Hand-over note after the visit to the solar cleaning contractors

They wash roof and ground arrays with poles and want to stop walking on the modules. They need a remote-controlled robot that drives over the panels and brushes them, wet or dry. We would build 150 a year for contractors and hire firms.

**The array**
- Modules are 1,134 mm wide, and their frames stand up to 3 mm above the glass. Pitch is up to 15 degrees, and the glass reaches 65 °C.
- The module warranty allows 6 kPa, averaged under whatever the machine runs on.

**The work**
- Brush at least 1.0 m in one pass, at 20 m/min or more.
- Rows end in mid-air. Clean up to both ends without turning round.
- See the end of a row, and stop before the running gear reaches it.
- If radio or power is lost, stop and stay put on the slope.
- Pull a trailing hose (50 N).

**Supplies**
- 24 V battery, 600 W rated drive power, and 45 minutes at full rated draw. Packs are swapped on site.
- Water at 3 bar through 10 mm tube, 10 l/min at most.
- The body must meet IP65. The brushing parts run wet.

**Transport**
- It slides under a van shelf: 1.5 m long, 1.5 m wide and 250 mm high at most.
- 55 kg at most in all. It must come apart without tools into loads of 35 kg or less, for two people.

**Cost**
Aim for a works cost of 5,000 euros. At this volume there is little money for tooling.

**Our means**
We are a small machine builder with machining, sheet-metal, welding and assembly benches. Local suppliers offer castings, mouldings, printed parts, extrusions, gears, springs, rubber, foam, coatings, wiring and circuit boards. Motors, batteries and standard machine parts come from catalogues.

---

**1. What the slope and the glass ask**

I size everything at the limit of 55 kg. On 15 degrees the weight pulls with 55 × 9.81 × sin 15° = 140 N. The hose adds 50 N. I allow 30 N for rubber and brushes, since two brushes that turn opposite ways largely cancel each other's drag. So the machine must push with 220 N. That needs a friction of 220 / 521 = 0.42 on wet glass. The hose hooks on 266 mm off the middle, so the near track pushes 50 × 266 / 381 = 35 N more. Without help from the tracks' sideways grip it needs (110 + 35) / 261 = 0.56. Only a test can confirm either.

The warranty asks for at least 540 N / 6 kPa = 900 cm² of contact.

**2. Two tracks, not four wheels**

Four wheels would each need a contact patch of 225 cm². A 200 mm tyre that flattens over 60 mm would have to be 375 mm wide. Two belts 95 mm wide, on wheels 485 mm apart, give 2 × 95 × 485 mm = 922 cm². That is 5.9 kPa at 55 kg, averaged over the footprint with the tread's grooves counted in. Three acetal rollers a side hold the lower run down between the wheels. The tracks steer by their difference in speed.

**3. A brush head at each end**

With one head, the far track reaches the row's other end first. A strip of about 820 mm would stay dirty (501 mm from machine centre to roller, plus 320 mm to the track's end). Two heads clean up to both ends. They are the same head, turned half round.

Each has one roller, 140 mm across and 1,100 mm long. A second roller per head would add at least 280 mm to a length of 1,331 mm, which is over 1.5 m.

**4. The brush motor lies beside the beam**

A 175 mm gearmotor in line with each roller would make the machine 2 × (610 + 175) = 1,570 mm wide. So it lies alongside and drives the roller by a 5M belt on 16 and 32 teeth. A 150 W motor with a 4:1 gearbox then gives 375 rpm and 0.48 × 4 × 2 × 0.86 = 3.3 N m. I allow 40 N of bristle drag at 62 mm, which is 2.5 N m. The motor slides 2 mm each way to tension the belt.

The drive end locates the roller. The idle end slides 2 mm each way in its bearing, so the roller's length never loads the bearings.

**5. Heads that float, and come off on pins**

A rigid head that meets an obstacle would lever the tracks off the glass. Each head therefore pivots on two 10 mm clevis pins and can rise 12 degrees. A second pair of pins passes through windows in the lugs and limits this. Depth screws rest on those pins and set the bristles 7.5 mm deep.

When the near wheel climbs a 3 mm frame, the roller rises 3 × 743 / 485 = 4.6 mm, so 2.9 mm of bristle still works. R-clips, push-pull plugs and a push-in water fitting free a head without tools.

**6. Track drive**

Reckoned at the tread's outside, 77 mm, the slope asks 220 × 0.077 / 2 = 8.5 N m of each side, and the hose 35 × 0.077 = 2.7 N m more of the near one. Turning on the spot at a friction of 0.6 adds about 8 N m. A 150 W motor of 0.48 N m with a 50:1 worm gearbox, at 60% efficiency, gives 14 N m rated and 28 N m peak, which covers the short turns. At 60 rpm, 45 teeth of 10 mm pitch make 27 m/min. I don't trust the worm to hold on a slope, so a spring-applied brake does.

The stainless shaft runs in a 6003 bearing on each side of the wheel. Its weakest place is the 14 mm end with a 3 mm keyway. Taken as 11 mm round, it sees 16 × 28,000 / (π × 11³) = 107 MPa in shear at peak. That is near the limit for 304, which yields in shear at about 120 MPa, and the brake holds through this end too. So the shaft is of aged 17-4 PH, over three times as strong but dearer, and the drivers are set to hold the current to the peak rating.

**7. Wheels from pulley bar**

Cast wheels need patterns, and cutting teeth one wheel at a time is dear. T10 pulley bar comes with its teeth, and a saw and a mill do nearly all the rest. Left solid, a wheel weighs about 3.9 kg; dished on both sides it weighs about 0.7. Four solid wheels would add 13 kg to an estimated 45 kg and break the limit. The dishes also take in the bearing housings.

**8. A folded, sealed body**

Floor and end walls are one folded 3 mm sheet, with 5 mm side walls welded on. The pack lies flat: on edge, its handle would reach 252 mm. Lying down, it leaves the dome lamp as the highest point, at 220 mm.

Against water there are:
- foam under the deck, squeezed from 6 to 4 mm
- a 13 mm rim round the hatch, under the lid's gasket
- lip seals on the drive shafts
- an O-ring round each tension slot
- a membrane vent

**9. Hoods and rubber without moulds**

A mould for a 1.2 m hood can't be paid back by 300 hoods a year. The hood is 1.5 mm aluminium with five bends, on a slotted 20 × 60 profile that takes lugs, grips and squeegee without drilling. Skirt, flaps and squeegee are cut from flat rubber and bend by their own weight or on the glass.

Five 110 degree nozzles per head sit 257 mm apart. Each stands about 94 mm above the glass along its axis and covers 2 × 94 × tan 55° = 268 mm, so the fans meet.

Left to itself, the hose would pull with its 50 N on an inlet fitting and the hood. So a stocking grip, which comes in the box, holds the hose and hooks into an eye on either side plate. From there the hose runs on slack.

**10. Power, stopping and edges**

Four motors draw 8 A each at rating. A 30 Ah pack lasts 30 / 32 h = 56 minutes. Power passes a 40 A fuse and a contactor. The contactor's coil is fed through the main switch, the receiver's stop relay and a transistor with a watchdog. Any of them drops all drives and closes the brakes; switch and relay do so whatever the controller does.

Three ultrasonic sensors on each hood look down about 380 mm ahead of the tracks' contact, which is 0.85 s at full speed. One in the middle alone would see a side edge only when the near track hangs 238 mm over it. So the outer two sit 385 mm from the middle, 147 mm beyond the tracks. The controller stops the machine 125 mm after any of them loses the glass, and at once in a turn on the spot. A seventh sensor hangs on the front wall.

The four cables to the heads start from plugs on the body. The three sensors of a hood share one lead, which crosses the brush chamber in a welded tube.

**Making**
- Sheet parts: laser and press brake, and most are then powder coated. Edges that a hand meets are broken.
- Side plates and their hose eyes: 6 mm 6061, laser cut, then welded together.
- Axles and stubs: turned from stainless 304, drive shafts from 17-4 PH. Housings, holders and sleeves: turned from 6061.
- Drive plates: milled from 10 mm 6061. Lugs: sawn from T section and milled.
- Gaskets: die cut. Rubber: laser cut.
- Bought: gearmotors, track belts, brush rollers, bearings, pulleys, battery, drivers, sensors, plugs and water fittings.

**Assembly and service**
1. Press in the studs, weld the body, deck and lid, and coat them.
2. Fit spacers, head brackets, idler axles and electrics.
3. Bolt gearmotors and shaft units together through the walls, lay the harness and close the deck.
4. Slide each belt on together with its wheels and rollers, since its guide rib lies in their grooves. Fit the side plates.
5. Tension each track with two jacks, turned alike. The inner one is reached through the hatch with the pack out.
6. Build the heads, pin them on, plug them in and set their depth.
7. Strap in the pack and fit the lid.

**Check against the brief**
- Brushed width 1.0 m: met, 1,100 mm. On a 1,134 mm module, 17 mm a side is left to the next pass.
- 20 m/min: met, 27 m/min.
- Dry work: the push suffices. At a friction of 1 the squeegees drag 2 × 1.19 × 25 = 60 N, but the hose's 50 N is gone: 140 + 60 = 200 N, under 220. How well it cleans is to be tested.
- Both row ends without turning: to be tested. The sensors pass the edge 125 mm before the rollers, so the controller lets the robot run on that far before it stops.
- 3 mm frames: to be tested. Rocking on its middle, the machine can lift a roller 3 × 743 / 243 = 9.2 mm, clear of the glass; the other roller brushes that strip, except in a row's last 2 × 501 = 1,002 mm, which it doesn't reach. Where joints are 1,134 mm apart, the strip lies 633 mm from the end and can stay dirty. The depth screws must then set the bristles more than 1.7 mm deeper, and the added drag is still to be worked out.
- 6 kPa average: met on flat glass with the tread's grooves counted in, 4.8 kPa at 45 kg and 5.9 at 55. A track that climbs a frame bears on less and misses it: even 45 kg needs 441 N / 6 kPa = 735 cm² of the 922, and a wheel on the frame lifts most of its track. By how much is to be tested. Before release the buyer must say whether the warranty counts such a crossing; if it does, the tracks must bear on more glass there. How they can is still to be worked out, and the model doesn't have it.
- 15 degrees with the hose: the motors suffice while it trails over the hood; grip on wet glass is to be tested.
- 65 °C glass: to be tested for battery and electronics; the idler bearings stay tight to about 75 °C. At rating the track motors lose 2 × (24 × 8 − 14 × 6.28) = 208 W in a sealed body of about 0.58 m². At 10 W/m²K that is 36 K above the surroundings, too hot for a usual 60 °C pack on a warm day. A heat path to the outside or a pack for more heat must be worked out first.
- Stop at a row's end, and hold after a lost link or power: to be tested.
- 24 V and 600 W: met, 4 × 150 W. 45 minutes: met, 56. Swapping packs: met, lid, strap and plug open by hand.
- Water: flow met, 10 nozzles × 0.8 = 8 l/min at 3 bar. The hose must fork outside the machine to feed both heads.
- IP65: to be tested.
- Size: met, 1,331 × 1,332 × 220 mm over brackets, flaps and dome.
- 55 kg: 45 by estimate, perhaps 50; to be weighed. Loads of 35 kg: about 10 for a head and 30 for the rest, also to be weighed.
- 5,000 euros: not costed; quotes and bench hours must be added up before release. Pulley bar, folded sheet, flat rubber, two equal heads and catalogue drives serve it.

**Weak spots**
- Whether the outer sensors stop the machine in time at a side edge is to be tested, so the operator must still watch it. On a roof a rope goes through the side plates' slots.
- The hose leaves from between the heads and trails over the hood behind. If it slips round that head's end, 645 mm off the middle, it drags on the head, and the near track pushes 50 × 645 / 381 = 85 N more, not 35. That needs a friction of (110 + 85) / 261 = 0.75 and 8.5 + 85 × 0.077 = 15 N m, just over the motor's rating. So the operator must keep the hose on the hood. Care alone won't do: each hood needs a hose guide near both ends, which the model doesn't have yet.
- Hood, deck, lid and motor cover have their edges broken by hand before bending, which costs bench time.

design.py (build123d, millimetres) builds the pieces and their assembly, and ends with product, the parts list, where each made piece names the folder of its shop programs. Its other words: bodies: what moves as one, the first standing still; joins: how the copies of a body hold; joints: a tree, each at 0 in the pose drawn; flexible: thin and springy; stops: copies that meet at the end of a range; couples: gears, screws, belts and cables; rolls: how it runs on the floor; cables: drawn only; order: each copy with the way it comes from, and how far; show: about six seconds of the product at work; along: threaded on before the wire is fixed; yearly: how many are made in a year; spec: the ratings, loads, sizes and flows of such a product; drives: what moves each axis; tools: tool points with their payload. Part 1 of 4:

FILE: design.py
"""Twin-track solar panel cleaning robot with two hooded brush heads."""

import math
from functools import cache

from build123d import *


# ---- Body: x across, y from the front head to the rear head, z up from the glass
BODY_IN, WALL_T, TUB_T, TUB_BEND = 133, 5, 3, 4
BODY_OUT = BODY_IN + WALL_T
BODY_END, WALL_END = 312, 316
FLOOR_UNDER, WALL_FOOT = 28, 26  # ground clearance
FLOOR = FLOOR_UNDER + TUB_T
SHEET, THIN = 2, 1.5  # folded covers, bent at a radius of one thickness
EDGE_BREAK = 0.3  # on plates and covers that a hand meets and the tumbler can't take
DECK_TOP, DECK_FRONT, DECK_CREASE, DECK_SLOPE, DECK_SKIRT = 158, -318, 284, 52, 31
SEAL_GAP, SEAL_T, SEAL_WIDE = 4, 6, 12  # soft closed-cell foam between walls and deck
WALL_TOP, REAR_TOP = DECK_TOP - SHEET - SEAL_GAP, 121.5
DECK_SCREWS = [(y, 134) for y in (-180, -60, 60, 180)]  # a driver reaches them between belt and side plate
DECK_PLAY, DECK_HOLE = 0.5, 5  # room at each skirt for the coats and the welded body's spread; the screws spring the skirt shut
DECK_EDGE = BODY_OUT + DECK_PLAY + SHEET
DECK_RELIEF = 0.5  # the slope's edges lie so far inside the skirts' bends
HATCH_W, HATCH_L, HATCH_Y, RIM_H = 200, 358, -53, 13
LID_W, LID_L, LID_H, LID_Y, LID_TOP = 244, 410, 18, -57, 180
LID_FRONT, LID_REAR = LID_Y - LID_L / 2, LID_Y + LID_L / 2
LID_TAB, LID_GASKET_T, LID_OPEN = (80, 66, 14), 10, 120
HINGE_X, HINGE_W, HINGE_OFF, HINGE_PITCH, LEAF_T = 70, 40, 6.5, 24, 1.5
HINGE_AXIS = (LID_REAR + HINGE_OFF, DECK_TOP + HINGE_OFF)
HINGE_XS = [s * HINGE_X + k * HINGE_PITCH / 2 for s in (-1, 1) for k in (-1, 1)]
LEAF_DOWN, LEAF_UP = 15, 7  # leaf screws from the hinge pin: along the deck, up the lid
STAY_D, STAY_HOLE, STAY_EAR, STAY_EYE, STAY_EYE_SIZE = 3, 4, (96, 10), (85, -120), (24, 12, 3)  # cord from an ear of the deck, behind the pack, to an eye in the lid
CATCH_Y, CATCH_H = LID_FRONT + 10, 19
DOME_D, DOME_H, DOME_RING, DOME_THREAD = 48, 40, 10, 22
SWITCH_AT, SWITCH_CUT = (-93, 133), (22, 28)
GAUGE_AT, GAUGE_CUT = (98, 134), (54, 25)
SOCKET_D, FRONT_SOCKET_X, FRONT_SOCKET_Z, REAR_SOCKET_X, REAR_SOCKET_DOWN = 20, 49, 136, 24, 23
PLUG_SEAT, PLUG_L, PLUG_NUT_L = 5, 36, 22
GLAND_AT, VENT_Z = (-26, 88), 90  # gland and lead stand clear of the sensor's beam
SENSOR_PITCH, SENSOR_Z, SENSOR_W, SENSOR_OUT, SENSOR_DROP = 50, 146, 62, 66, 11
SENSOR_HOLES = [(x, y) for x in (-15, 15) for y in (19, 56)]

# ---- Inside the body
BATTERY, BATTERY_Y, PAD_T, TRAY_H, STRAP_W, STRAP_T = (180, 200, 100), -120, 10, 30, 25, 1.5
TRAY_W, TRAY_L = BATTERY[0] + 8, BATTERY[1] + 8
TRAY_HOLES = [(x, y) for x in (-70, 70) for y in (-60, 60)]
BATTERY_Z, BATTERY_SOCKET = FLOOR + SHEET + PAD_T, (-70, 77)
HANDLE_L, HANDLE_W, HANDLE_H, HANDLE_T, HANDLE_LEAN = 110, 24, 29, 6, 8
FOOT_T = 3  # mounting feet of the bought electric units, for M3
DRIVER_YS, DRIVER, DRIVER_HOLES = (155, 253), (100, 84, 28), [(x, y) for x in (-44, 44) for y in (-36, 36)]
FUSE_AT, CONTACTOR_AT, RECEIVER_AT, UNIT_HOLES = (-90, 24), (92, 24), (-90, 100), [(-28, 0), (28, 0)]
BOARD, BOARD_Y, BOARD_POST = (110, 90, 1.6), 55, 12
BOARD_HOLES = [(x, y) for x in (-50, 50) for y in (-40, 40)]
BOARD_SOCKETS = {"supply": (-36, -37), "switch": (-22, -37), "gauge": (-8, -37), "body sensor": (9, -37), "front sensor": (30, -37),
                 "receiver": (-37, 37), "tracks": (-17, 37), "brushes": (8, 37), "rear sensor": (30, 37), "contactor": (46, -12), "stop": (46, 0), "dome": (46, 12)}
SOCKET_PITCH = {"PH": 2, "XH": 2.5, "VH": 3.96}  # JST series

# ---- Tracks: T10 belt, 1420 long, on wheels of 45 teeth
TEETH, PITCH, BELT_TEETH = 45, 10, 142
PITCH_R = TEETH * PITCH / (2 * math.pi)
WHEEL_Y = (BELT_TEETH - TEETH) * PITCH / 4
WHEEL_R, BELT_R, AXLE_Z, TRACK_W = 70.7, 73, 77, 95
BELT_TOOTH = (5.3, 3.5, 2.5)  # T10 tooth: root, tip, height
TOOTH_GAP = (3.6, 2.6, 25)  # T10 pulley to DIN 7721: floor of the gap, depth, flank angle
TREAD_DEPTH, TREAD_ROWS, TREAD_ACROSS, TREAD_GROOVE, TREAD_SPLICE_Y = 0.8, 84, 7, 1.6, -150
GUIDE_W, GUIDE_H, GROOVE_W, GROOVE_H = 10, 6, 11, 7  # guide rib of the belt
DISH_D, WEB_T, DRIVE_HUB_D, IDLER_HUB_D, HUB_L = 130, 4, 32, 44, 64
RING_D, RING_W = 120, 17  # backs the guide groove
WHEEL_HOLES, WHEEL_HOLE_D, WHEEL_HOLE_R = 8, 19, 46
PLATE_X, PLATE_T, PLATE_HALF, PLATE_BODY, PLATE_NECK, NECK_HALF, PLATE_PAST = 243, 6, 46, 160, 186, 23, 34
PLATE_OUT, PLATE_SLOT, PLATE_SLOT_UP = PLATE_X + PLATE_T, (130, 27), 4
HOSE_EYE, HOSE_EYE_Y = (38, 30, 12), 95  # (length, reach, hole), between the slot and a tie
SPACER_D, SPACER_L = 14, PLATE_X - BODY_OUT
SPACER_FLATS, SPACER_FLAT_L, STUD_L = 12, 8, 16
TRACK_X = BODY_OUT + SPACER_L / 2  # the middle of belt, wheels and rollers
HUB_IN, HUB_OUT = TRACK_X - HUB_L / 2, TRACK_X + HUB_L / 2
ROLLER_D, ROLLER_W, ROLLER_HUB, ROLLER_BORE = 62, 60, 20, 14.29  # support rollers, reamed 9/16 inch
ROLLER_DROP = WHEEL_R - BELT_TOOTH[2] - ROLLER_D / 2
ROLLER_AXLES = [(y, -ROLLER_DROP) for y in (-138, 0, 138)]  # (y, height above the wheel axles); the idler clears them over its whole travel
TIES, TOP_TIES = [(-152, 31), (152, 31), (-125, 0), (125, 0)], [(-62, 35), (62, 35)]
SPACERS = ROLLER_AXLES + TIES + TOP_TIES
TENSION_TRAVEL, BLOCK_Y, BLOCK, BLOCK_PITCH, COLLAR_D, COLLAR_BORE = 15, -192, (14, 32), 21, 20, 8.5
BLOCK_HOLES, JACK_L = [(BLOCK_Y, s * BLOCK_PITCH / 2) for s in (-1, 1)], 60

# ---- Shafts and bearings. Bearing 6003: bore, outside, width; keys DIN 6885 5 x 5
BORE, BEARING_D, BEARING_W = 17, 35, 10
JOURNAL, SEAT, TURNING_SEAT, SHOULDER_D = BORE + 0.01, BEARING_D - 0.01, BEARING_D - 0.025, 22  # a seat that turns is N7, and stays tight to 75 C
KEY, KEY_SUNK, KEY_ROOM, GEARBOX_KEY_L, WHEEL_KEY_L, PULLEY_KEY_L = 5, 3, 2.3, 40, 56, 20
SLIP, END_PLAY = 0.02, 0.4
HOLDER_GROOVE, STUB_GROOVE = (37, 1.6), (16.2, 1.1)  # for circlips DIN 472 35 and DIN 471 17: diameter, width
HOLDER_CLIP, STUB_CLIP = (1.5, -3.4, -5.4, 2.5), (1, 2.3, 3.8, 1.7)  # thickness, band and ears outward from the groove's floor, plier holes
GEARBOX_HALF, GEARBOX_HUB, GEARBOX_BORE, GEARBOX_PILOT, GEARBOX_PCD, WORM_OFFSET = 34, 37, 14, 50, 65, 30
GEARBOX_X, TRACK_MOTOR_L = BODY_IN - GEARBOX_HALF, 170
GEARBOX_HOLES = [(GEARBOX_PCD / 2 * math.cos(math.radians(a)), GEARBOX_PCD / 2 * math.sin(math.radians(a))) for a in (45, 135, 225, 315)]
HOUSING_D, HOUSING_FLANGE, HOUSING_BOSS, HOUSING_L, HOUSING_PILOT_L, SEAL_D, SEAL_W = 80, 8, 46, 19, 2, 35, 7
HOUSING_EYE, GEARBOX_ROOM = 30, 1  # the journal ends so far from the gearbox's hub
HOLDER_D, HOLDER_L, HOLDER_PILOT, HOLDER_PILOT_L, HOLDER_EYE, HOLDER_PITCH = 62, 12, 32, 4, 27, 48
DRIVE_HOLDER_L, STUB_JOURNAL_L = 16, 13  # with a circlip's groove and the land behind it
STACK_OUT = PLATE_X - HOLDER_L + BEARING_W  # the end washer clamps inner ring, sleeve and hub against the shoulder
SHAFT_FROM, SHAFT_TO = GEARBOX_X - GEARBOX_HUB + 0.5, STACK_OUT - 0.5
SLEEVE_L, IDLER_TUBE_L, IDLER_SLEEVE_L = PLATE_X - HOLDER_L - HUB_OUT, HUB_L - 2 * BEARING_W, PLATE_X - HUB_OUT
SLOT_COVER_D, SLOT_COVER_T, O_RING, O_RING_GAP = 50, 3.5, (42, 2), 1.5

# ---- Brush head, in its own frame: x along the beam, y outward from the pivot, z up from the pivot
PIVOT_Y, PIVOT_Z, HEAD_TILT, HEAD_FLOAT = 343, 72, 10, 12
HEAD_HALF, END_T, END_BEND = 600, 4, 5
END_IN = HEAD_HALF - END_T
BEAM_Y, BEAM_TOP, CELL = 40, 13, 20  # slotted profile 20 x 60, slot 6
BEAM_FOOT, SLOT_ZS = BEAM_TOP - 3 * CELL, [BEAM_TOP - CELL * (k + 0.5) for k in range(3)]
BEAM_MID, SLOT_W, SLOT_LIP, SLOT_ROOM, SLOT_DEEP, BEAM_PORT = BEAM_Y + CELL / 2, 6.2, 1.8, 11, 6, 4.2
NOSE_Y, NOSE_Z, LIP_H, HOOD_FLAT = 245, 109, 47, 108
HOOD_FACETS, HOOD_LAST = [(38, 30), (31, 50)], 65  # (width, slope)
HOOD_XS, SKIRT_XS, TAB_X = [-585, -290, -60, 60, 290, 585], [-315, -98, 98, 315], 562
SKIRT_TOP, SKIRT_SCREW_Z, RUBBER_T, FLOOR_GAP = 84, 73, 2, 0.5
HOOD_SENSOR_Z, GROMMET_HOLE, ENTRY_HOLE, CLIP_H = 100, 10, 16, 6.5
HOOD_SENSOR_XS, SIDE_LEAD_Z, SIDE_CLIP_XS = (-385, 0, 385), 97, (120, 280)  # the outer sensors stand 147 outboard of the tracks
LEAD_X, LEAD_Z = -14, 82  # where the sensor lead passes the lip
CONDUIT_D, CONDUIT_WALL, CONDUIT_RADII, CONDUIT_DIP, CONDUIT_KNEE_Y, CONDUIT_TAIL = 8, 1, (90, 30), 25, 188, 37
FITTING_D, FITTING_ARM, FITTING_EAR, EAR_HOLE = 17, 25, 9, 4.2  # push-in union fittings for 10 mm tube
PIPE_Y, PIPE_Z, NOZZLE_PITCH, PIPE_D, PIPE_BORE, PIPE_GAP = 233, NOSE_Z - THIN - FITTING_D / 2, 257, 10, 6.5, 6
BRUSH_AT, BRUSH_D, BRUSH_L, BRUSH_CORE = (157, 18), 140, 1100, 60  # the roller works 7.5 deep as set, so it stays on the glass when a wheel climbs a 3 mm frame
STUB_FLANGE, STUB_FLANGE_T, STUB_PILOT, STUB_PILOT_L, STUB_PCD, STUB_END = 48, 5, 20, 4, 36, 15
STUB_FLOAT = 2  # each way in the idle bearing
BELT_CENTRES, BELT_SLOPE, BELT_TAKE_UP = 149.5, 8, 4  # for a belt of 420 on 16 and 32 teeth; the motor slides 2 each way
MOTOR_AT = (BRUSH_AT[0] - BELT_CENTRES * math.cos(math.radians(BELT_SLOPE)), BRUSH_AT[1] - BELT_CENTRES * math.sin(math.radians(BELT_SLOPE)))
MOTOR_D, MOTOR_L, MOTOR_PILOT, MOTOR_PCD, MOTOR_SHAFT = 52, 175, 26, 42, 10
MOTOR_CLOCK = BELT_SLOPE + 30  # a key reaches all four screws past the belt
MOTOR_HOLES = [(MOTOR_PCD / 2 * math.cos(math.radians(a)), MOTOR_PCD / 2 * math.sin(math.radians(a))) for a in range(MOTOR_CLOCK, 360, 90)]
DRIVE_T, MOTOR_HALF, DRIVE_NOSE = 10, 28.5, 33
DRIVE_OUT, CASE_OUT, COVER_X, COVER_TAB, MOTOR_LEAD = HEAD_HALF + DRIVE_T, 645, 400, 20, (19, 13)
CASE = [(-18, -20), (-2, -30), (174, -19), (194, 4), (192, 38), (128, 72), (-2, 24), (-18, 14)]
CASE_POSTS = [(72, 6), (108, 11)]
PULLEY_X, PULLEY_W, PULLEY_HUB, MOTOR_TEETH, BRUSH_TEETH, DRIVE_BELT_W = 615, 19, 7, 16, 32, 15  # HTD 5M
GRIP_X, GRIP_PITCH, STRIP_XS, STRIP_W, SQUEEGEE_T = 268, 120, [168 * (k - 3.5) for k in range(8)], 18, 3
SQUEEGEE_PRESS, SQUEEGEE_SET = 3, 4  # the blade is so much longer than the gap to the glass, and slots let it be set as it wears
SQUEEGEE_SAG = (35, 23)  # angle and radius to which the glass bends the flat blade
END_CLEAR, END_FLAP_HOLES, DRIVE_FLAP_HOLES = 40, [(-45, 39), (20, 39), (72, 39)], [(-16, 46), (32, 41), (76, 35)]  # level with the glass, from the roller's axis
END_FLAP, DRIVE_FLAP = (-58, 88, 48), (-72, 88, 54)  # (back, front, top)
FLAP_KNEE, FLAP_SPLAY, FLAP_OUT, FLAP_BEND, SAG_R = 20, 18, 66, 20, 100  # how the limp rubber lies
BRACKET_T, BRACKET_BEND, BRACKET_X, BRACKET_FROM, BRACKET_LOW, BRACKET_HIGH = 5, 6.5, 131, 82, 52, 112
BRACKET_BOLTS = [(x, z) for x in (93, 110) for z in (66, 98)]
PIN_D, STOP_Y, BUSH_D, LUG_T, LUG_X = 10, 21, 12, 10, 137.5  # each bush's flange clears its bracket by 0.5
BOSS_T, BOSS_W = 8, 18  # doubles the cheek under both pins
LUG_W, LUG_BASE, LUG_TOP, LUG_FOOT, LUG_NOSE, LUG_PITCH = 48, 5, 24, -26, 13, 33
WINDOW_W, WINDOW_Y, WINDOW_UP, WINDOW_DOWN = 11, 20.8, 1, -3.9

# ---- Standard screws: pitch, clearance hole, and (head diameter, head height, key)
THREAD = {3: 0.5, 4: 0.7, 5: 0.8, 6: 1, 8: 1.25}
CLEAR = {3: 3.4, 4: 4.5, 5: 5.5, 6: 6.6, 8: 9}
CAP_HEAD = {4: (7, 4, 3), 5: (8.5, 5, 4), 6: (10, 6, 5), 8: (13, 8, 6)}
BUTTON_HEAD = {3: (5.7, 1.65, 2), 4: (7.6, 2.2, 2.5), 5: (9.5, 2.75, 3), 6: (10.5, 3.3, 4), 8: (14, 4.4, 5)}
CLINCH_HOLE, CLINCH_BODY = {3: 4.2, 4: 5.4}, {3: (6.3, 1.5), 4: (7.9, 2)}
COUNTERSINK, STANDOFF_HOLE, STUD_HOLE, PLAY, LEAD_IN = 11.3, 4.2, 6, 0.2, 0.5
BASE = (Align.CENTER, Align.CENTER, Align.MIN)
TOP = (Align.CENTER, Align.CENTER, Align.MAX)


# ---------------------------------------------------------------- sketches and features that many pieces use
def polar(length, angle, start=(0, 0)):
    return (start[0] + length * math.cos(math.radians(angle)), start[1] + length * math.sin(math.radians(angle)))


def facing(at, z, x=None):
    """A place with its z axis along z."""
    return Location(Plane(origin=at, x_dir=x or ((0, 1, 0) if abs(z[0]) > 0.9 else (1, 0, 0)), z_dir=z))


def beside(points, distance, closed=False):
    """The polyline that runs at that distance to the left of the given one."""
    corners = [Vector(*p) for p in points]
    ways = [(b - a).normalized() for a, b in zip(corners, corners[1:] + corners[:closed])]
    lefts = [Vector(-w.Y, w.X) for w in ways]
    pairs = zip(lefts[-1:] + lefts, lefts) if closed else zip(lefts[:1] + lefts, lefts + lefts[-1:])
    return [tuple(c + (a + b) * (distance / (1 + a.dot(b))))[:2] for c, (a, b) in zip(corners, pairs)]


def outline(points, radius=0, plane=Plane.XY):
    """A polygon with rounded corners."""
    area = sum(a[0] * b[1] - a[1] * b[0] for a, b in zip(points, [*points[1:], points[0]]))
    with BuildSketch(plane) as sketch:
        Polygon(*(points if area > 0 else points[::-1]), align=None)
        if radius:
            fillet(sketch.vertices(), radius)
    return sketch.sketch


def half_section(points):
    """The half section (radius, height) of a piece that is turned about z."""
    return outline(points, plane=Plane.XZ)


def folded(points, thickness, radius, plane):
    """The section of a folded sheet: one face follows the points, and the metal lies to their left."""
    other = beside(points, thickness)
    with BuildSketch(plane) as sketch:
        Polygon(*points, *other[::-1], align=None)
        for a, b, c, twin in zip(points, points[1:], points[2:], other[1:]):
            left = (b[0] - a[0]) * (c[1] - b[1]) > (b[1] - a[1]) * (c[0] - b[0])
            for corner, outside in ((b, left), (twin, not left)):
                fillet(sketch.vertices().sort_by_distance((*corner, 0))[0], radius + thickness * outside)
    return sketch.sketch


def tray(corners, height, thickness):
    """A sheet on z = 0 with a flange folded up along each side; the flanges meet at their inner edges."""
    reach, relief = 2 * thickness, 0.5
    floor, walls = beside(corners, reach, closed=True), beside(corners, thickness, closed=True)
    with BuildPart() as part:
        extrude(outline(floor), thickness)
        for k in range(len(corners)):
            a, b, wall_a, wall_b = (Vector(*line[j]) for line in (floor, walls) for j in (k - 1, k))
            along = (b - a).normalized()
            out = Vector(along.Y, -along.X)
            bend = Plane(a + along * relief, x_dir=out, z_dir=-along)
            extrude(folded([(-1, 0), (reach, 0), (reach, reach + 1)], thickness, thickness, bend), (b - a).length - 2 * relief, dir=along)
            length = (wall_b - wall_a).length
            extrude(outline([(0.2, reach + 0.5), (length - 0.2, reach + 0.5), (length - 0.2, height), (0.2, height)], plane=Plane(wall_a, x_dir=along, z_dir=out)), thickness, dir=out)
    return part.part


def cut_edges(sheet):
    """The edges of the outline and of all openings but round holes, on both faces of a flat or folded sheet."""
    faces_at, edges = {}, []
    for face in sheet.faces():
        for edge in face.edges():
            faces_at.setdefault(edge, []).append(face)
    skin = list(sheet.faces().sort_by(SortBy.AREA)[-2:])
    for face in skin:
        for edge in face.edges().filter_by(lambda e: not e.is_closed):
            beyond = next(f for f in faces_at[edge] if f != face)
            if beyond.normal_at(edge @ 0.5).dot(face.normal_at(edge @ 0.5)) < 0.5:
                edges.append(edge)
            elif beyond not in skin:
                skin.append(beyond)
    return edges


def edges_broken(sheet):
    with BuildPart() as part:
        add(sheet)
        chamfer(cut_edges(part.part), EDGE_BREAK)
    return part.part


def rectangle(width, length, y=0):
    return [(-width / 2, y - length / 2), (width / 2, y - length / 2), (width / 2, y + length / 2), (-width / 2, y + length / 2)]


def drill_depth(d, depth):
    """Full depth of the core hole under a blind thread."""
    return depth + 2 * THREAD[d]


@cache
def tapped(d, depth):
    """A blind tapped hole, from z = 0 downward, with its core hole and the drill's point."""
    core, deep = round(d - THREAD[d] + 0.001, 1) / 2, drill_depth(d, depth)
    with BuildPart() as hole:
        revolve(half_section([(0, 0), (d / 2, 0), (d / 2, -depth), (core, -depth), (core, -deep), (0, -deep - core / math.tan(math.radians(59)))]), Axis.Z)
    return hole.part


def stepped(steps, start=0, lead=LEAD_IN):
    """Outer line (radius, height) of a shaft from (diameter, up to height) steps; each step has a lead-in."""
    points, low = [], start
    for k, (d, high) in enumerate(steps):
        r = d / 2
        points += [(r - lead, low), (r, low + lead)] if k == 0 or steps[k - 1][0] < d - 2 * lead else [(r, low)]
        points += [(r, high - lead), (r - lead, high)] if k == len(steps) - 1 or steps[k + 1][0] < d - 2 * lead else [(r, high)]
        low = high
    return points


def solid_section(line):
    return half_section([(0, line[0][1]), *line, (0, line[-1][1])])


def bore_section(d, low, high):
    """A through bore with a lead-in at each mouth."""
    return solid_section([(d / 2 + LEAD_IN, low), (d / 2, low + LEAD_IN), (d / 2, high - LEAD_IN), (d / 2 + LEAD_IN, high)])


# ---------------------------------------------------------------- body
SLOPE = Plane((0, DECK_CREASE, DECK_TOP), x_dir=(1, 0, 0), z_dir=(0, 1, 1))  # its y runs down the rear slope
FRONT_WALL = Plane((0, -BODY_END, 0), x_dir=(1, 0, 0), z_dir=(0, -1, 0))
REAR_WALL = Plane((0, BODY_END, 0), x_dir=(-1, 0, 0), z_dir=(0, 1, 0))
DECK_LINE = [polar(DECK_SLOPE, -45, (DECK_CREASE, DECK_TOP)), (DECK_CREASE, DECK_TOP), (DECK_FRONT, DECK_TOP)]
WALL_BOLTS = [(s * x, z) for s in (-1, 1) for x, z in BRACKET_BOLTS]
UNIT_SCREWS = [(x, y + at) for at in DRIVER_YS for x, y in DRIVER_HOLES] + [(x + at[0], y + at[1]) for at in (FUSE_AT, CONTACTOR_AT, RECEIVER_AT) for x, y in UNIT_HOLES]
TRAY_SCREWS = [(x, y + BATTERY_Y) for x, y in TRAY_HOLES]
BOARD_POSTS = [(x, y + BOARD_Y) for x, y in BOARD_HOLES]


@cache
def make_tub():
    with BuildPart() as tub:
        extrude(folded([(-BODY_END, WALL_TOP), (-BODY_END, FLOOR_UNDER), (BODY_END, FLOOR_UNDER), (BODY_END, REAR_TOP)], TUB_T, TUB_BEND, Plane.YZ), BODY_IN, both=True)
        with BuildSketch(FRONT_WALL, REAR_WALL):
            with Locations(*WALL_BOLTS):
                Circle(CLEAR[6] / 2)
        with BuildSketch(FRONT_WALL):
            for at, size in ((SWITCH_AT, SWITCH_CUT), (GAUGE_AT, GAUGE_CUT)):
                with Locations(at):
                    Rectangle(size[0] + PLAY, size[1] + PLAY)
            with Locations((-FRONT_SOCKET_X, FRONT_SOCKET_Z), (FRONT_SOCKET_X, FRONT_SOCKET_Z)):
                Circle((SOCKET_D + PLAY) / 2)
            with Locations((-SENSOR_PITCH / 2, SENSOR_Z), (SENSOR_PITCH / 2, SENSOR_Z)):
                Circle(CLEAR[4] / 2)
            with Locations(GLAND_AT):
                Circle((12 + PLAY) / 2)
        with BuildSketch(REAR_WALL):
            with Locations((0, VENT_Z)):
                Circle((12 + PLAY) / 2)
        with BuildSketch(Plane.XY.offset(FLOOR)):
            with Locations(*UNIT_SCREWS, *TRAY_SCREWS):
                Circle(3 / 2)
            with Locations(*BOARD_POSTS):
                Circle(STANDOFF_HOLE / 2)
        extrude(amount=-TUB_T, mode=Mode.SUBTRACT)
    return tub.part


@cache
def side_wall_as_cut():
    """Lies on x = length, y = height above the glass."""
    crease = beside(DECK_LINE, SHEET + SEAL_GAP)[1][0]
    with BuildPart() as wall:
        with BuildSketch():
            add(outline([(-WALL_END, WALL_FOOT), (WALL_END, WALL_FOOT), (WALL_END, WALL_TOP - WALL_END + crease), (crease, WALL_TOP), (-WALL_END, WALL_TOP)], 2))
            with Locations((WHEEL_Y, AXLE_Z)):
                Circle((GEARBOX_PILOT + PLAY) / 2, mode=Mode.SUBTRACT)
                with Locations(*GEARBOX_HOLES):
                    Circle(CLEAR[6] / 2, mode=Mode.SUBTRACT)
            with Locations((-WHEEL_Y, AXLE_Z)):
                SlotCenterToCenter(TENSION_TRAVEL, COLLAR_BORE, mode=Mode.SUBTRACT)
            with Locations(*[(y, AXLE_Z + z) for y, z in SPACERS]):
                Circle(STUD_HOLE / 2, mode=Mode.SUBTRACT)
            with Locations(*DECK_SCREWS, *[(y, AXLE_Z + z) for y, z in BLOCK_HOLES]):
                Circle(4 / 2, mode=Mode.SUBTRACT)
        extrude(amount=WALL_T)
    return wall.part


@cache
def make_side_wall():
    return edges_broken(side_wall_as_cut())


@cache
def deck_as_cut():
    edge, low = DECK_EDGE, DECK_TOP - DECK_SKIRT
    with BuildPart() as deck:
        extrude(folded(DECK_LINE, SHEET, SHEET, Plane.YZ), edge - 2 * SHEET - DECK_RELIEF, both=True)
        skirts = folded([(edge, low), (edge, DECK_TOP), (-edge, DECK_TOP), (-edge, low)], SHEET, SHEET, Plane.XZ.offset(-DECK_FRONT))
        extrude(skirts, DECK_CREASE - DECK_FRONT - 2 * SHEET, dir=(0, 1, 0))
        with BuildSketch(Plane.XY.offset(DECK_TOP)):
            with Locations((0, HATCH_Y)):
                RectangleRounded(HATCH_W - 4, HATCH_L - 4, 6)
            with Locations(STAY_EAR):
                SlotOverall(24, 10, rotation=90, mode=Mode.SUBTRACT)
                Circle(STAY_HOLE / 2)
            with Locations(*[(x, HINGE_AXIS[0] + LEAF_DOWN) for x in HINGE_XS]):
                Circle(CLINCH_HOLE[3] / 2)
            with Locations(*[(x, CATCH_Y) for x in HINGE_XS]):
                Circle(CLEAR[3] / 2)
        with BuildSketch(SLOPE):
            with Locations((-REAR_SOCKET_X, REAR_SOCKET_DOWN), (REAR_SOCKET_X, REAR_SOCKET_DOWN)):
                Circle((SOCKET_D + PLAY) / 2)
        extrude(amount=-SHEET, mode=Mode.SUBTRACT)
        with BuildSketch(Plane.YZ):
            with Locations(*DECK_SCREWS):
                Circle(DECK_HOLE / 2)
        extrude(amount=edge, both=True, mode=Mode.SUBTRACT)
    return deck.part


@cache
def make_deck():
    return edges_broken(deck_as_cut())


@cache
def make_deck_gasket():
    """Foam frame under the deck, squeezed by a third on the walls' edges"""
    line, half = beside(DECK_LINE, SHEET), BODY_OUT - SHEET
    with BuildPart() as gasket:
        extrude(folded([line[0], line[1], (-WALL_END, line[2][1])], SEAL_T, SEAL_T, Plane.YZ), half, both=True)
        with BuildSketch(Plane.XY.offset(DECK_TOP)):
            add(outline(rectangle(2 * (half - SEAL_WIDE), DECK_CREASE + WALL_END - SEAL_WIDE, (DECK_CREASE - WALL_END + SEAL_WIDE) / 2)))
        with BuildSketch(SLOPE):
            add(outline(rectangle(2 * (half - SEAL_WIDE), 2 * (DECK_SLOPE - SEAL_WIDE - SHEET))))
        extrude(amount=-4 * SEAL_T, mode=Mode.SUBTRACT)
    return gasket.part


@cache
def make_hatch_rim():
    """Half of the upstand that keeps water out of the hatch"""
    x, y = HATCH_W / 2 + SHEET, HATCH_L / 2 + SHEET
    with BuildPart() as rim:
        extrude(folded([(0, -y), (x, -y), (x, y), (0, y)], SHEET, SHEET, Plane.XY), RIM_H, dir=(0, 0, 1))
    return rim.part


@cache
def lid_as_cut():
    """Lies on its top face."""
    with BuildPart() as lid:
        add(tray(rectangle(LID_W, LID_L), LID_H, SHEET))
        Cylinder((DOME_THREAD + 2 * PLAY) / 2, SHEET, align=BASE, mode=Mode.SUBTRACT)
        with BuildSketch(Plane.XZ.offset(-LID_L / 2)):
            with Locations(*[(x, LID_TOP - HINGE_AXIS[1] - LEAF_UP) for x in HINGE_XS]):
                Circle(CLINCH_HOLE[3] / 2)
        extrude(amount=SHEET, mode=Mode.SUBTRACT)
    return lid.part


@cache
def make_lid():
    """The rim and the outside of the corners are broken; no finger meets the edges inside the corners."""
    with BuildPart() as lid:
        add(lid_as_cut())
        edges = ShapeList(cut_edges(lid.part)).filter_by_position(Axis.Z, LID_H / 2, LID_H + 1)
        corners = [edge for axis in (Axis.X, Axis.Y) for side in (0, -1) for edge in edges.filter_by(Axis.Z).group_by(axis)[side]]
        chamfer([*edges.group_by(Axis.Z)[-1], *corners], EDGE_BREAK)
    return lid.part


@cache
def make_lid_tab():
    root, tip, out = LID_TAB
    with BuildPart() as tab:
        with BuildSketch() as sketch:
            add(outline([(-root / 2, 0), (-tip / 2, -out), (tip / 2, -out), (root / 2, 0)]))
            fillet(sketch.vertices().group_by(Axis.Y)[0], 8)
        extrude(amount=SHEET)
    return tab.part


@cache
def make_stay_eye():
    """Stands on its long edge under the lid"""
    length, high, thick = STAY_EYE_SIZE
    with BuildPart() as eye:
        with BuildSketch() as sketch:
            Rectangle(length, high)
            fillet(sketch.vertices().group_by(Axis.Y)[0], 5)
            Circle(STAY_HOLE / 2, mode=Mode.SUBTRACT)
        extrude(amount=thick)
    return eye.part


@cache
def make_lid_gasket():
    """Frame of very soft microcellular polyurethane, 7 kPa at 25%, that the hatch rim squeezes by 30%. It lifts the lid with
    3 to 8 N m, against 14 N m of catches and weight, so 18 to 30 N at the tab open it"""
    with BuildPart() as gasket:
        with BuildSketch():
            RectangleRounded(HATCH_W + 16, HATCH_L + 16, 8)
            RectangleRounded(HATCH_W - 12, HATCH_L - 12, 4, mode=Mode.SUBTRACT)
        extrude(amount=LID_GASKET_T)
    return gasket.part


@cache
def make_battery_tray():
    with BuildPart() as part:
        add(tray(rectangle(TRAY_W, TRAY_L), TRAY_H, SHEET))
        with Locations(*TRAY_HOLES):
            Hole(CLEAR[3] / 2)
        with BuildSketch(Plane.YZ):
            with Locations((0, SHEET + PAD_T - 1.5)):
                SlotOverall(STRAP_W + 4, 3)
        extrude(amount=TRAY_W, both=True, mode=Mode.SUBTRACT)
    return part.part


@cache
def make_battery_pad():
    with BuildPart() as pad:
        with BuildSketch():
            RectangleRounded(BATTERY[0] - 4, 70, 5)
            with Locations(*[(x, 0) for x, y in TRAY_HOLES if y > 0]):
                Circle(6, mode=Mode.SUBTRACT)
        extrude(amount=PAD_T)
    return pad.part


@cache
def make_control_board():
    with BuildPart() as board:
        with BuildSketch():
            Rectangle(*BOARD[:2])
            with Locations(*BOARD_HOLES):
                Circle(3.2 / 2, mode=Mode.SUBTRACT)
        extrude(amount=BOARD[2])
    return board.part


def shelf(rise):
    """Where the sensor hangs, from its bracket's origin, if the shelf rises by that angle."""
    return Location((0, 0, -SENSOR_DROP), (rise, 0, 0)) * Pos(0, 0, SENSOR_DROP)


def sensor_bracket(rise):
    """The origin lies on the wall, between the two screws; y points away from the wall."""
    heel = (0, -SENSOR_DROP)
    with BuildPart() as bracket:
        extrude(folded([(0, 6), heel, polar(SENSOR_OUT, rise, heel)], SHEET, SHEET, Plane.YZ), SENSOR_W / 2, both=True)
        fillet(bracket.faces().sort_by(Axis.Y)[-1].edges().sort_by(SortBy.LENGTH)[:2], 9)
        with BuildSketch(Plane.XZ):
            with Locations((-SENSOR_PITCH / 2, 0), (SENSOR_PITCH / 2, 0)):
                Circle(CLEAR[4] / 2)
        with BuildSketch(Plane(shelf(rise)).offset(-SENSOR_DROP)):
            with Locations(*SENSOR_HOLES):
                Circle(CLEAR[3] / 2)
        extrude(amount=SHEET, both=True, mode=Mode.SUBTRACT)
    return bracket.part


@cache
def make_sensor_bracket():
    return sensor_bracket(0)


@cache
def make_hood_bracket():
    """Bent further by the head's tilt, so that its sensor looks square at the glass."""
    return sensor_bracket(HEAD_TILT)


STOP_PIN = polar(STOP_Y, -HEAD_TILT, (PIVOT_Y, PIVOT_Z))


@cache
def make_head_bracket_right():
    """Stands as on the rear wall."""
    heel, toe = BODY_END + BRACKET_T + BRACKET_BEND, STOP_PIN[0] + BOSS_W / 2
    with BuildPart() as bracket:
        extrude(folded([(BRACKET_FROM, BODY_END), (BRACKET_X, BODY_END), (BRACKET_X, heel + 2)], BRACKET_T, BRACKET_BEND, Plane.XY.offset(BRACKET_LOW)), BRACKET_HIGH - BRACKET_LOW, dir=(0, 0, 1))
        fillet(bracket.edges().filter_by(Axis.Y).group_by(Axis.X)[0], 5)
        with BuildSketch(Plane.YZ.offset(BRACKET_X)) as cheek:
            add(outline([(heel, BRACKET_LOW), (toe, BRACKET_LOW), (toe, PIVOT_Z + 8), (heel + 9, BRACKET_HIGH), (heel, BRACKET_HIGH)]))
            fillet(cheek.vertices().group_by(Axis.X)[-1], 8)
            with Locations((PIVOT_Y, PIVOT_Z), STOP_PIN):
                Circle(PIN_D / 2, mode=Mode.SUBTRACT)
        extrude(amount=-BRACKET_T)
        with BuildSketch(Plane.XZ.offset(-BODY_END)):
            with Locations(*BRACKET_BOLTS):
                Circle(CLEAR[6] / 2)
        extrude(amount=-BRACKET_T, mode=Mode.SUBTRACT)
    return bracket.part


@cache
def make_head_bracket_left():
    with BuildPart() as bracket:
        add(make_head_bracket_right())
        mirror(about=Plane.YZ, mode=Mode.REPLACE)
    return bracket.part


@cache
def make_pin_boss():
    with BuildPart() as boss:
        with BuildSketch():
            SlotCenterToCenter(STOP_Y, BOSS_W)
            with GridLocations(STOP_Y, 0, 2, 1):
                Circle(PIN_D / 2, mode=Mode.SUBTRACT)
        extrude(amount=BOSS_T)
    return boss.part


BOLTS_MID = tuple(sum(p[k] for p in BRACKET_BOLTS) / 4 for k in (0, 1))


@cache
def make_nut_plate():
    """Takes a head bracket's four bolts inside the wall"""
    with BuildPart() as plate:
        with BuildSketch():
            RectangleRounded(36, 52, 4)
            with Locations(*[(x - BOLTS_MID[0], z - BOLTS_MID[1]) for x, z in BRACKET_BOLTS]):
                Circle(6 / 2, mode=Mode.SUBTRACT)
        extrude(amount=PLATE_T)
    return plate.part


# ---------------------------------------------------------------- tracks: z runs outward along each axle
DRIVE_BORE = [(BORE / 2 + LEAD_IN, HUB_L / 2), (BORE / 2, HUB_L / 2 - LEAD_IN)]


def toothed_bar():
    """Section of T10 pulley bar."""
    floor, depth, flank = TOOTH_GAP
    root = (WHEEL_R - depth, floor / 2)
    side = [root, polar(2 * depth, flank, root)]
    with BuildSketch() as section:
        Circle(WHEEL_R)
        with PolarLocations(0, TEETH):
            add(outline(side + [(x, -y) for x, y in side[::-1]]), mode=Mode.SUBTRACT)
    return section.sketch


def wheel_blank(hub_d):
    """What drive wheel and idler share: toothed rim, guide groove, two dishes, a pierced web and the hub."""
    dish = [(0, HUB_L / 2), (hub_d / 2, HUB_L / 2), (hub_d / 2, WEB_T / 2), (RING_D / 2, WEB_T / 2), (RING_D / 2, RING_W / 2), (DISH_D / 2, RING_W / 2), (DISH_D / 2, TRACK_W / 2), (0, TRACK_W / 2)]
    with BuildPart() as wheel:
        extrude(toothed_bar(), TRACK_W / 2, both=True)
        for side in (-1, 1):
            revolve(half_section([(r, side * z) for r, z in dish]), Axis.Z, mode=Mode.SUBTRACT)
        revolve(half_section([(WHEEL_R - GROOVE_H + r, z) for r, z in ((0, -GROOVE_W / 2), (GROOVE_H + 1, -GROOVE_W / 2), (GROOVE_H + 1, GROOVE_W / 2), (0, GROOVE_W / 2))]), Axis.Z, mode=Mode.SUBTRACT)
        with PolarLocations(WHEEL_HOLE_R, WHEEL_HOLES, 180 / WHEEL_HOLES):
            Hole(WHEEL_HOLE_D / 2)
    return wheel.part


@cache
def make_drive_wheel():
    """The key presses on the aluminium hub with 32 MPa at peak torque."""
    with BuildPart() as wheel:
        add(wheel_blank(DRIVE_HUB_D))
        revolve(bore_section(BORE, -HUB_L / 2, HUB_L / 2), Axis.Z, mode=Mode.SUBTRACT)
        Box(BORE / 2 + KEY_ROOM, KEY, HUB_L, align=(Align.MIN, Align.CENTER, Align.CENTER), mode=Mode.SUBTRACT)
    return wheel.part


IDLER_FLOOR = (IDLER_TUBE_L - END_PLAY) / 2  # the shoulders keep the wheel between its bearings, and don't load them
IDLER_BORE, IDLER_RELIEF = SHOULDER_D + 1, 30  # the bore keeps the tube in line for the axle, and the relief clears inner ring and seal
IDLER_SEAT = [(TURNING_SEAT / 2 + LEAD_IN, HUB_L / 2), (TURNING_SEAT / 2, HUB_L / 2 - LEAD_IN), (TURNING_SEAT / 2, IDLER_FLOOR), (IDLER_RELIEF / 2, IDLER_FLOOR),
              (IDLER_RELIEF / 2, IDLER_FLOOR - 1), (IDLER_BORE / 2, IDLER_FLOOR - 1)]


@cache
def make_idler_wheel():
    with BuildPart() as wheel:
        add(wheel_blank(IDLER_HUB_D))
        revolve(solid_section(IDLER_SEAT + [(r, -z) for r, z in IDLER_SEAT[::-1]]), Axis.Z, mode=Mode.SUBTRACT)
    return wheel.part


SHAFT_LINE = stepped([(GEARBOX_BORE - SLIP, GEARBOX_X + GEARBOX_HUB + GEARBOX_ROOM), (JOURNAL, BODY_OUT + BEARING_W), (SHOULDER_D, HUB_IN), (BORE - SLIP, SHAFT_TO)], SHAFT_FROM)
SHAFT_KEYS = [(GEARBOX_BORE / 2 - KEY_SUNK, GEARBOX_X, GEARBOX_KEY_L), (BORE / 2 - KEY_SUNK, TRACK_X, WHEEL_KEY_L)]  # (radius of the keyway's floor, its middle, its length)
END_TAP, CENTRE_DEEP = 12, 5.2


@cache
def make_key(length, side=KEY):
    """Round-ended parallel key along z, from x = 0 outward; also the shape of its keyway."""
    with BuildPart() as key:
        with BuildSketch(Plane.YZ):
            SlotOverall(length, side, rotation=90)
        extrude(amount=side)
    return key.part


@cache
def make_drive_shaft():
    """z counts from the robot's middle. Its two bearings hold it endwise, and it only plugs into the gearbox"""
    with BuildPart() as shaft:
        revolve(solid_section(SHAFT_LINE), Axis.Z)
        for floor, middle, length in SHAFT_KEYS:
            with Locations((floor, 0, middle)):
                add(make_key(length), mode=Mode.SUBTRACT)
        with Locations((0, 0, SHAFT_TO)):
            add(tapped(6, END_TAP), mode=Mode.SUBTRACT)
        with Locations((0, 0, SHAFT_FROM)):
            Cone(CENTRE_DEEP * math.tan(math.radians(30)), 0, CENTRE_DEEP, align=BASE, mode=Mode.SUBTRACT)
    return shaft.part


AXLE_TO = PLATE_X - 0.5
AXLE_LINE = stepped([(SHOULDER_D, HUB_IN), (BORE - SLIP, AXLE_TO)], BODY_OUT)
AXLE_TAP = 18


@cache
def make_idler_axle():
    """z counts from the robot's middle. The outer screw clamps side plate, sleeve, inner rings and tube against the shoulder"""
    with BuildPart() as axle:
        revolve(solid_section(AXLE_LINE), Axis.Z)
        with Locations(Pos(0, 0, AXLE_TO), facing((0, 0, BODY_OUT), (0, 0, -1))):
            add(tapped(8, AXLE_TAP), mode=Mode.SUBTRACT)
    return axle.part


SLOT_COVER_LINE = stepped([(O_RING[0], O_RING_GAP), (SLOT_COVER_D, SLOT_COVER_T), (COLLAR_D, BLOCK[0])], lead=0.3)


@cache
def make_slot_cover():
    """Its boss clamps the wall from inside, the O-ring round the boss seals the tension slot over the whole travel, and the inner jack pushes its neck"""
    with BuildPart() as cover:
        revolve(solid_section(SLOT_COVER_LINE), Axis.Z)
        Hole(COLLAR_BORE / 2)
    return cover.part


HOUSING_LINE = stepped([(GEARBOX_PILOT, 0), (HOUSING_D, HOUSING_FLANGE), (HOUSING_BOSS, HOUSING_L)], -HOUSING_PILOT_L)
HOUSING_BORE = [(HOUSING_EYE / 2, -HOUSING_PILOT_L), (HOUSING_EYE / 2, 0), (SEAT / 2, 0), (SEAT / 2, HOUSING_L - 0.5), (SEAT / 2 + 0.5, HOUSING_L)]


@cache
def make_bearing_housing():
    """Carries the drive shaft's bearing and lip seal on the side wall. Its shoulder takes the inward thrust, and the holder's the outward"""
    with BuildPart() as housing:
        revolve(half_section(HOUSING_LINE + HOUSING_BORE[::-1]), Axis.Z)
        with Locations(*GEARBOX_HOLES):
            Hole(CLEAR[6] / 2)
    return housing.part


HOLDER_HOLES = [(-HOLDER_PITCH / 2, 0), (HOLDER_PITCH / 2, 0)]


def holder_line(length):
    return stepped([(HOLDER_D, 0), (HOLDER_PILOT, HOLDER_PILOT_L)], -length)


def holder_bore(length):
    return [(SEAT / 2 + 0.5, -length), (SEAT / 2, 0.5 - length), (SEAT / 2, BEARING_W - HOLDER_L), (HOLDER_EYE / 2, BEARING_W - HOLDER_L), (HOLDER_EYE / 2, HOLDER_PILOT_L)]


@cache
def make_bearing_holder(length=HOLDER_L):
    """Bearing seat behind a side plate or an end plate, with its pilot in the plate."""
    with BuildPart() as holder:
        revolve(half_section(holder_line(length) + holder_bore(length)[::-1]), Axis.Z)
        with Locations(*HOLDER_HOLES):
            Hole(5 / 2)
    return holder.part


@cache
def make_drive_holder():
    """A circlip keeps the roller's locating bearing against the shoulder"""
    with BuildPart() as holder:
        add(make_bearing_holder(DRIVE_HOLDER_L))
        with Locations((0, 0, -HOLDER_L)):
            Cylinder(HOLDER_GROOVE[0] / 2, HOLDER_GROOVE[1], align=TOP, mode=Mode.SUBTRACT)
    return holder.part


SLEEVE_BORE = 17.5


def sleeve_line(d, length):
    return stepped([(d, length)], lead=0.3)


def sleeve(d, bore, length):
    with BuildPart() as part:
        revolve(solid_section(sleeve_line(d, length)), Axis.Z)
        revolve(bore_section(bore, 0, length), Axis.Z, mode=Mode.SUBTRACT)
    return part.part


@cache
def make_wheel_sleeve():
    return sleeve(SHOULDER_D, SLEEVE_BORE, SLEEVE_L)


@cache
def make_idler_tube():
    return sleeve(SHOULDER_D, SLEEVE_BORE, IDLER_TUBE_L)


@cache
def make_idler_sleeve():
    return sleeve(SHOULDER_D, SLEEVE_BORE, IDLER_SLEEVE_L)


@cache
def make_axle_collar():
    return sleeve(COLLAR_D, COLLAR_BORE, BLOCK[0])


SPACER_LINE, SPACER_TAP = stepped([(SPACER_D, SPACER_L)]), 14


@cache
def make_spacer():
    """Screws onto a stud of the wall by two spanner flats at its outer end."""
    with BuildPart() as spacer:
        revolve(solid_section(SPACER_LINE), Axis.Z)
        with Locations(*[(0, s * (SPACER_FLATS + SPACER_D) / 2, SPACER_L) for s in (-1, 1)]):
            Box(SPACER_D, SPACER_D, SPACER_FLAT_L, align=TOP, mode=Mode.SUBTRACT)
        with Locations(Pos(0, 0, SPACER_L), facing((0, 0, 0), (0, 0, -1))):
            add(tapped(6, SPACER_TAP), mode=Mode.SUBTRACT)
    return spacer.part


ROLLER_HALF = SPACER_L / 2 - 0.5
ROLLER_LINE = stepped([(ROLLER_HUB, -ROLLER_W / 2), (ROLLER_D, ROLLER_W / 2), (ROLLER_HUB, ROLLER_HALF)], -ROLLER_HALF, 1)


@cache
def make_support_roller():
    """Runs on a spacer and holds the belt down on the glass"""
    with BuildPart() as roller:
        revolve(solid_section(ROLLER_LINE), Axis.Z)
        with BuildSketch():
            Circle(ROLLER_D)
            Circle(ROLLER_D / 2 - GROOVE_H + BELT_TOOTH[2], mode=Mode.SUBTRACT)
        extrude(amount=GROOVE_W / 2, both=True, mode=Mode.SUBTRACT)
        revolve(bore_section(ROLLER_BORE, -ROLLER_HALF, ROLLER_HALF), Axis.Z, mode=Mode.SUBTRACT)
    return roller.part


@cache
def side_plate_as_cut():
    """Lies on x = length, y = height above the axles."""
    end = WHEEL_Y + PLATE_PAST
    with BuildPart() as plate:
        with BuildSketch() as sketch:
            SlotOverall(2 * end, 2 * NECK_HALF)
            half = [(PLATE_BODY, -PLATE_HALF), (PLATE_NECK, -NECK_HALF), (PLATE_NECK, NECK_HALF), (PLATE_BODY, PLATE_HALF)]
            Polygon(*half, *[(-x, -y) for x, y in half], align=None)
            fillet(sketch.vertices().filter_by(lambda v: abs(v.X) < PLATE_NECK + 1), 15)
            with Locations((0, PLATE_SLOT_UP)):
                SlotOverall(*PLATE_SLOT, mode=Mode.SUBTRACT)
            with Locations(*SPACERS):
                Circle(CLEAR[6] / 2, mode=Mode.SUBTRACT)
            with Locations((WHEEL_Y, 0)):
                Circle((HOLDER_PILOT + PLAY) / 2, mode=Mode.SUBTRACT)
                with Locations(*HOLDER_HOLES):
                    Circle(CLEAR[5] / 2, mode=Mode.SUBTRACT)
            with Locations((-WHEEL_Y, 0)):
                SlotCenterToCenter(TENSION_TRAVEL, COLLAR_BORE, mode=Mode.SUBTRACT)
            with Locations(*BLOCK_HOLES):
                Circle(4 / 2, mode=Mode.SUBTRACT)
        extrude(amount=PLATE_T)
    return plate.part


@cache
def make_side_plate():
    return edges_broken(side_plate_as_cut())


@cache
def make_hose_eye():
    """Stands out from a side plate; the hook of the hose's stocking grip snaps into it"""
    length, reach, hole = HOSE_EYE
    with BuildPart() as eye:
        with BuildSketch(Plane.XZ) as sketch:
            Rectangle(length, reach, align=(Align.CENTER, Align.MIN))
            fillet(sketch.vertices().group_by(Axis.Y)[-1], 12)
            with Locations((0, reach - 13)):
                Circle(hole / 2, mode=Mode.SUBTRACT)
        extrude(amount=PLATE_T / 2, both=True)
    return eye.part


@cache
def make_tension_block():
    side, length = BLOCK
    with BuildPart() as block:
        Box(side, length, side, align=BASE)
        with Locations((0, -BLOCK_PITCH / 2), (0, BLOCK_PITCH / 2)):
            Hole(CLEAR[4] / 2)
        with Locations(facing((0, 0, side / 2), (1, 0, 0))):
            Hole(6 / 2)
    return block.part


# ---------------------------------------------------------------- brush head
HOOD_LINE = [(NOSE_Y, NOSE_Z - LIP_H), (NOSE_Y, NOSE_Z), (NOSE_Y - HOOD_FLAT, NOSE_Z)]
for width, slope in HOOD_FACETS:
    HOOD_LINE.append(polar(width, 180 + slope, HOOD_LINE[-1]))
LAST_FACET = (HOOD_LINE[-1][1] - BEAM_TOP - THIN) / math.sin(math.radians(HOOD_LAST))
HOOD_LINE += [polar(LAST_FACET, 180 + HOOD_LAST, HOOD_LINE[-1]), (BEAM_Y + 0.5, BEAM_TOP + THIN)]
LEAD_ENTRY = polar(0.75 * LAST_FACET, 180 + HOOD_LAST, HOOD_LINE[4])
LEAD_HOLE = facing((LEAD_X, *LEAD_ENTRY), (0, *polar(1, 90 + HOOD_LAST)))
LIP = Plane((0, NOSE_Y, 0), x_dir=(-1, 0, 0), z_dir=(0, 1, 0))
LIP_LEAD = (-LEAD_X, LEAD_Z)
LEVEL = Location((0, *BRUSH_AT), (HEAD_TILT, 0, 0))  # on the roller's axis, level with the glass
BRUSH_Z = PIVOT_Z + polar(math.hypot(*BRUSH_AT), math.degrees(math.atan2(BRUSH_AT[1], BRUSH_AT[0])) - HEAD_TILT)[1]
EAR_SPOTS = [(s * x, PIPE_Z - FITTING_EAR) for s in (-1, 1) for x in (NOZZLE_PITCH - FITTING_EAR, NOZZLE_PITCH + FITTING_EAR, 2 * NOZZLE_PITCH - FITTING_EAR)]
LIP_NUTS = [(x, SKIRT_SCREW_Z) for x in SKIRT_XS] + [(x + s * SENSOR_PITCH / 2, HOOD_SENSOR_Z) for x in HOOD_SENSOR_XS for s in (-1, 1)] + EAR_SPOTS
BEAM_TAP, INLET_HOLE = 16, FITTING_D + 0.5


def levelled(y, z):
    """A point that is given from the roller's axis, level with the glass, in the head's frame."""
    return tuple((LEVEL * Pos(0, y, z)).position)[1:]


def above_glass(y, height):
    """The z in the head's frame at which a point at y stands so high above the glass."""
    tilt = math.radians(HEAD_TILT)
    return (height - PIVOT_Z + y * math.sin(tilt)) / math.cos(tilt)

def beam_section():
    """Slotted profile 20 x 60 about its middle: eight slots, three screw ports, two voids."""
    side = [(SLOT_W / 2, 1), (SLOT_W / 2, -SLOT_LIP), (SLOT_ROOM / 2, -SLOT_LIP), (SLOT_ROOM / 2, -3.4), (2.9, -SLOT_DEEP)]
    slot = outline(side + [(-x, y) for x, y in side[::-1]])
    with BuildSketch() as section:
        add(outline([(9, -30), (10, -29), (10, 29), (9, 30), (-9, 30), (-10, 29), (-10, -29), (-9, -30)]))
        with Locations(*[Location((s * CELL / 2, k * CELL), -90 * s) for s in (-1, 1) for k in (-1, 0, 1)], Location((0, 1.5 * CELL), 0), Location((0, -1.5 * CELL), 180)):
            add(slot, mode=Mode.SUBTRACT)
        with Locations((0, -CELL / 2), (0, CELL / 2)):
            add(outline([(8.2, -2.7), (8.2, 2.7), (5.8, 2.7), (2.5, 6), (-2.5, 6), (-5.8, 2.7), (-8.2, 2.7), (-8.2, -2.7), (-5.8, -2.7), (-2.5, -6), (2.5, -6), (5.8, -2.7)]), mode=Mode.SUBTRACT)
        with GridLocations(0, CELL, 1, 3):
            Circle(BEAM_PORT / 2, mode=Mode.SUBTRACT)
    return section.sketch


@cache
def make_beam():
    with BuildPart() as beam:
        extrude(Plane.YZ * beam_section(), END_IN, both=True)
        with Locations(*[facing((s * END_IN, 0, k * CELL), (s, 0, 0)) for s in (-1, 1) for k in (-1, 0, 1)]):
            Cylinder(5 / 2, BEAM_TAP, align=TOP, mode=Mode.SUBTRACT)
    return beam.part


@cache
def hood_as_cut():
    with BuildPart() as hood:
        extrude(folded(HOOD_LINE, THIN, THIN, Plane.YZ), HEAD_HALF, both=True)
        with BuildSketch(LIP):
            with Locations(*LIP_NUTS):
                Circle(CLINCH_HOLE[4] / 2)
            with Locations((-TAB_X, SKIRT_SCREW_Z), (TAB_X, SKIRT_SCREW_Z)):
                Circle(CLEAR[4] / 2)
            with Locations(LIP_LEAD):
                Circle(GROMMET_HOLE / 2)
        with BuildSketch(Plane.XY.offset(NOSE_Z)):
            with Locations((0, PIPE_Y)):
                Circle(INLET_HOLE / 2)
        with BuildSketch(Plane.XY.offset(BEAM_TOP + THIN)):
            with Locations(*[(x, BEAM_MID) for x in HOOD_XS]):
                Circle(CLEAR[5] / 2)
        with BuildSketch(Plane(LEAD_HOLE)):
            Circle(ENTRY_HOLE / 2)
        extrude(amount=-THIN, mode=Mode.SUBTRACT)
    return hood.part


@cache
def make_hood():
    return edges_broken(hood_as_cut())


def up_to(z, angle, start):
    """Where the line from the start at that angle reaches the height z."""
    return polar((z - start[1]) / math.sin(math.radians(angle)), angle, start)


UNDER_HOOD = THIN + CONDUIT_D / 2
LEAD_TURN = polar(UNDER_HOOD, HOOD_LAST - 90, polar(1, HOOD_LAST, LEAD_ENTRY))
CONDUIT_KNEE = (CONDUIT_KNEE_Y, NOSE_Z - UNDER_HOOD)
CONDUIT_LINE = [polar(11, HOOD_LAST, LEAD_TURN), up_to(CONDUIT_KNEE[1], HOOD_LAST, LEAD_TURN), CONDUIT_KNEE, polar(CONDUIT_TAIL, -CONDUIT_DIP, CONDUIT_KNEE)]


@cache
def make_conduit():
    """Carries the sensor lead over the roller, against the inside of the hood"""
    with BuildPart() as conduit:
        with BuildLine(Plane.YZ) as path:
            FilletPolyline(*CONDUIT_LINE, radius=CONDUIT_RADII)
        with BuildSketch(Plane((0, *CONDUIT_LINE[0]), z_dir=(0, *polar(1, HOOD_LAST)))):
            Circle(CONDUIT_D / 2)
            Circle(CONDUIT_D / 2 - CONDUIT_WALL, mode=Mode.SUBTRACT)
        sweep(path=path.wire())
    return conduit.part


def end_plate(flap_holes):
    """The plate at the +x end, with a tab that holds the hood's lip."""
    inner, lip, reach = beside(HOOD_LINE, THIN + 0.5), NOSE_Y - THIN, END_T + END_BEND
    low, high, front = SKIRT_SCREW_Z - 9, SKIRT_SCREW_Z + 9, inner[1][0]
    sole = lambda y: (y, above_glass(y, BRUSH_Z - END_CLEAR))
    with BuildPart() as plate:
        with BuildSketch(Plane.YZ.offset(END_IN)):
            add(outline([sole(front), *inner[1:6], (BEAM_Y, inner[5][1]), (BEAM_Y, BEAM_FOOT), (BEAM_Y + CELL + 2, BEAM_FOOT), sole(BEAM_Y + 2 * CELL)], 2))
            with Locations((lip, SKIRT_SCREW_Z)):
                Rectangle(2 * (reach + 2), high - low + 2 * END_T, mode=Mode.SUBTRACT)
            with Locations(*[(BEAM_MID, z) for z in SLOT_ZS]):
                Circle(CLEAR[5] / 2, mode=Mode.SUBTRACT)
            with Locations(BRUSH_AT):
                Circle((HOLDER_PILOT + PLAY) / 2, mode=Mode.SUBTRACT)
                with Locations(*HOLDER_HOLES):
                    Circle(CLEAR[5] / 2, mode=Mode.SUBTRACT)
            with Locations(*[levelled(*p) for p in flap_holes]):
                Circle(4 / 2, mode=Mode.SUBTRACT)
        extrude(amount=END_T)
        extrude(folded([(HEAD_HALF, lip - reach - 3), (HEAD_HALF, lip), (TAB_X - 10, lip)], END_T, END_BEND, Plane.XY.offset(low)), high - low, dir=(0, 0, 1))
        with Locations(facing((TAB_X, lip, SKIRT_SCREW_Z), (0, 1, 0))):
            Cylinder(4 / 2, END_T, align=TOP, mode=Mode.SUBTRACT)
    return plate.part


@cache
def make_drive_end_plate():
    with BuildPart() as plate:
        add(end_plate(DRIVE_FLAP_HOLES))
    return plate.part


@cache
def make_idle_end_plate():
    with BuildPart() as plate:
        add(end_plate(END_FLAP_HOLES))
        mirror(about=Plane.YZ, mode=Mode.REPLACE)
    return plate.part


DRIVE_SUNK = {"beam": [(BEAM_MID, z) for z in SLOT_ZS[:2]], "holder": [(BRUSH_AT[0] + y, BRUSH_AT[1]) for y, _ in HOLDER_HOLES]}
MOTOR_SCREWS = [(MOTOR_AT[0] + y, MOTOR_AT[1] + z) for y, z in MOTOR_HOLES]
COVER_HOLES = [(polar(MOTOR_HALF, a, MOTOR_AT), polar(1, a)) for a in (180, 270)]  # (place on the plate's edge, outward direction)
COVER_TAP, STUB_EYE, SHAFT_SLOT, KEY_SLOT = 8, 18, 13, 5
PILOT_SLOT, HEAD_SLOT = (MOTOR_PILOT + PLAY, 3.5), (10, 3)  # (width, depth)


def take_up(at, width):
    """A slot along the brush belt."""
    with BuildSketch() as slot:
        with Locations(at):
            SlotCenterToCenter(BELT_TAKE_UP, width, rotation=BELT_SLOPE)
    return slot.sketch
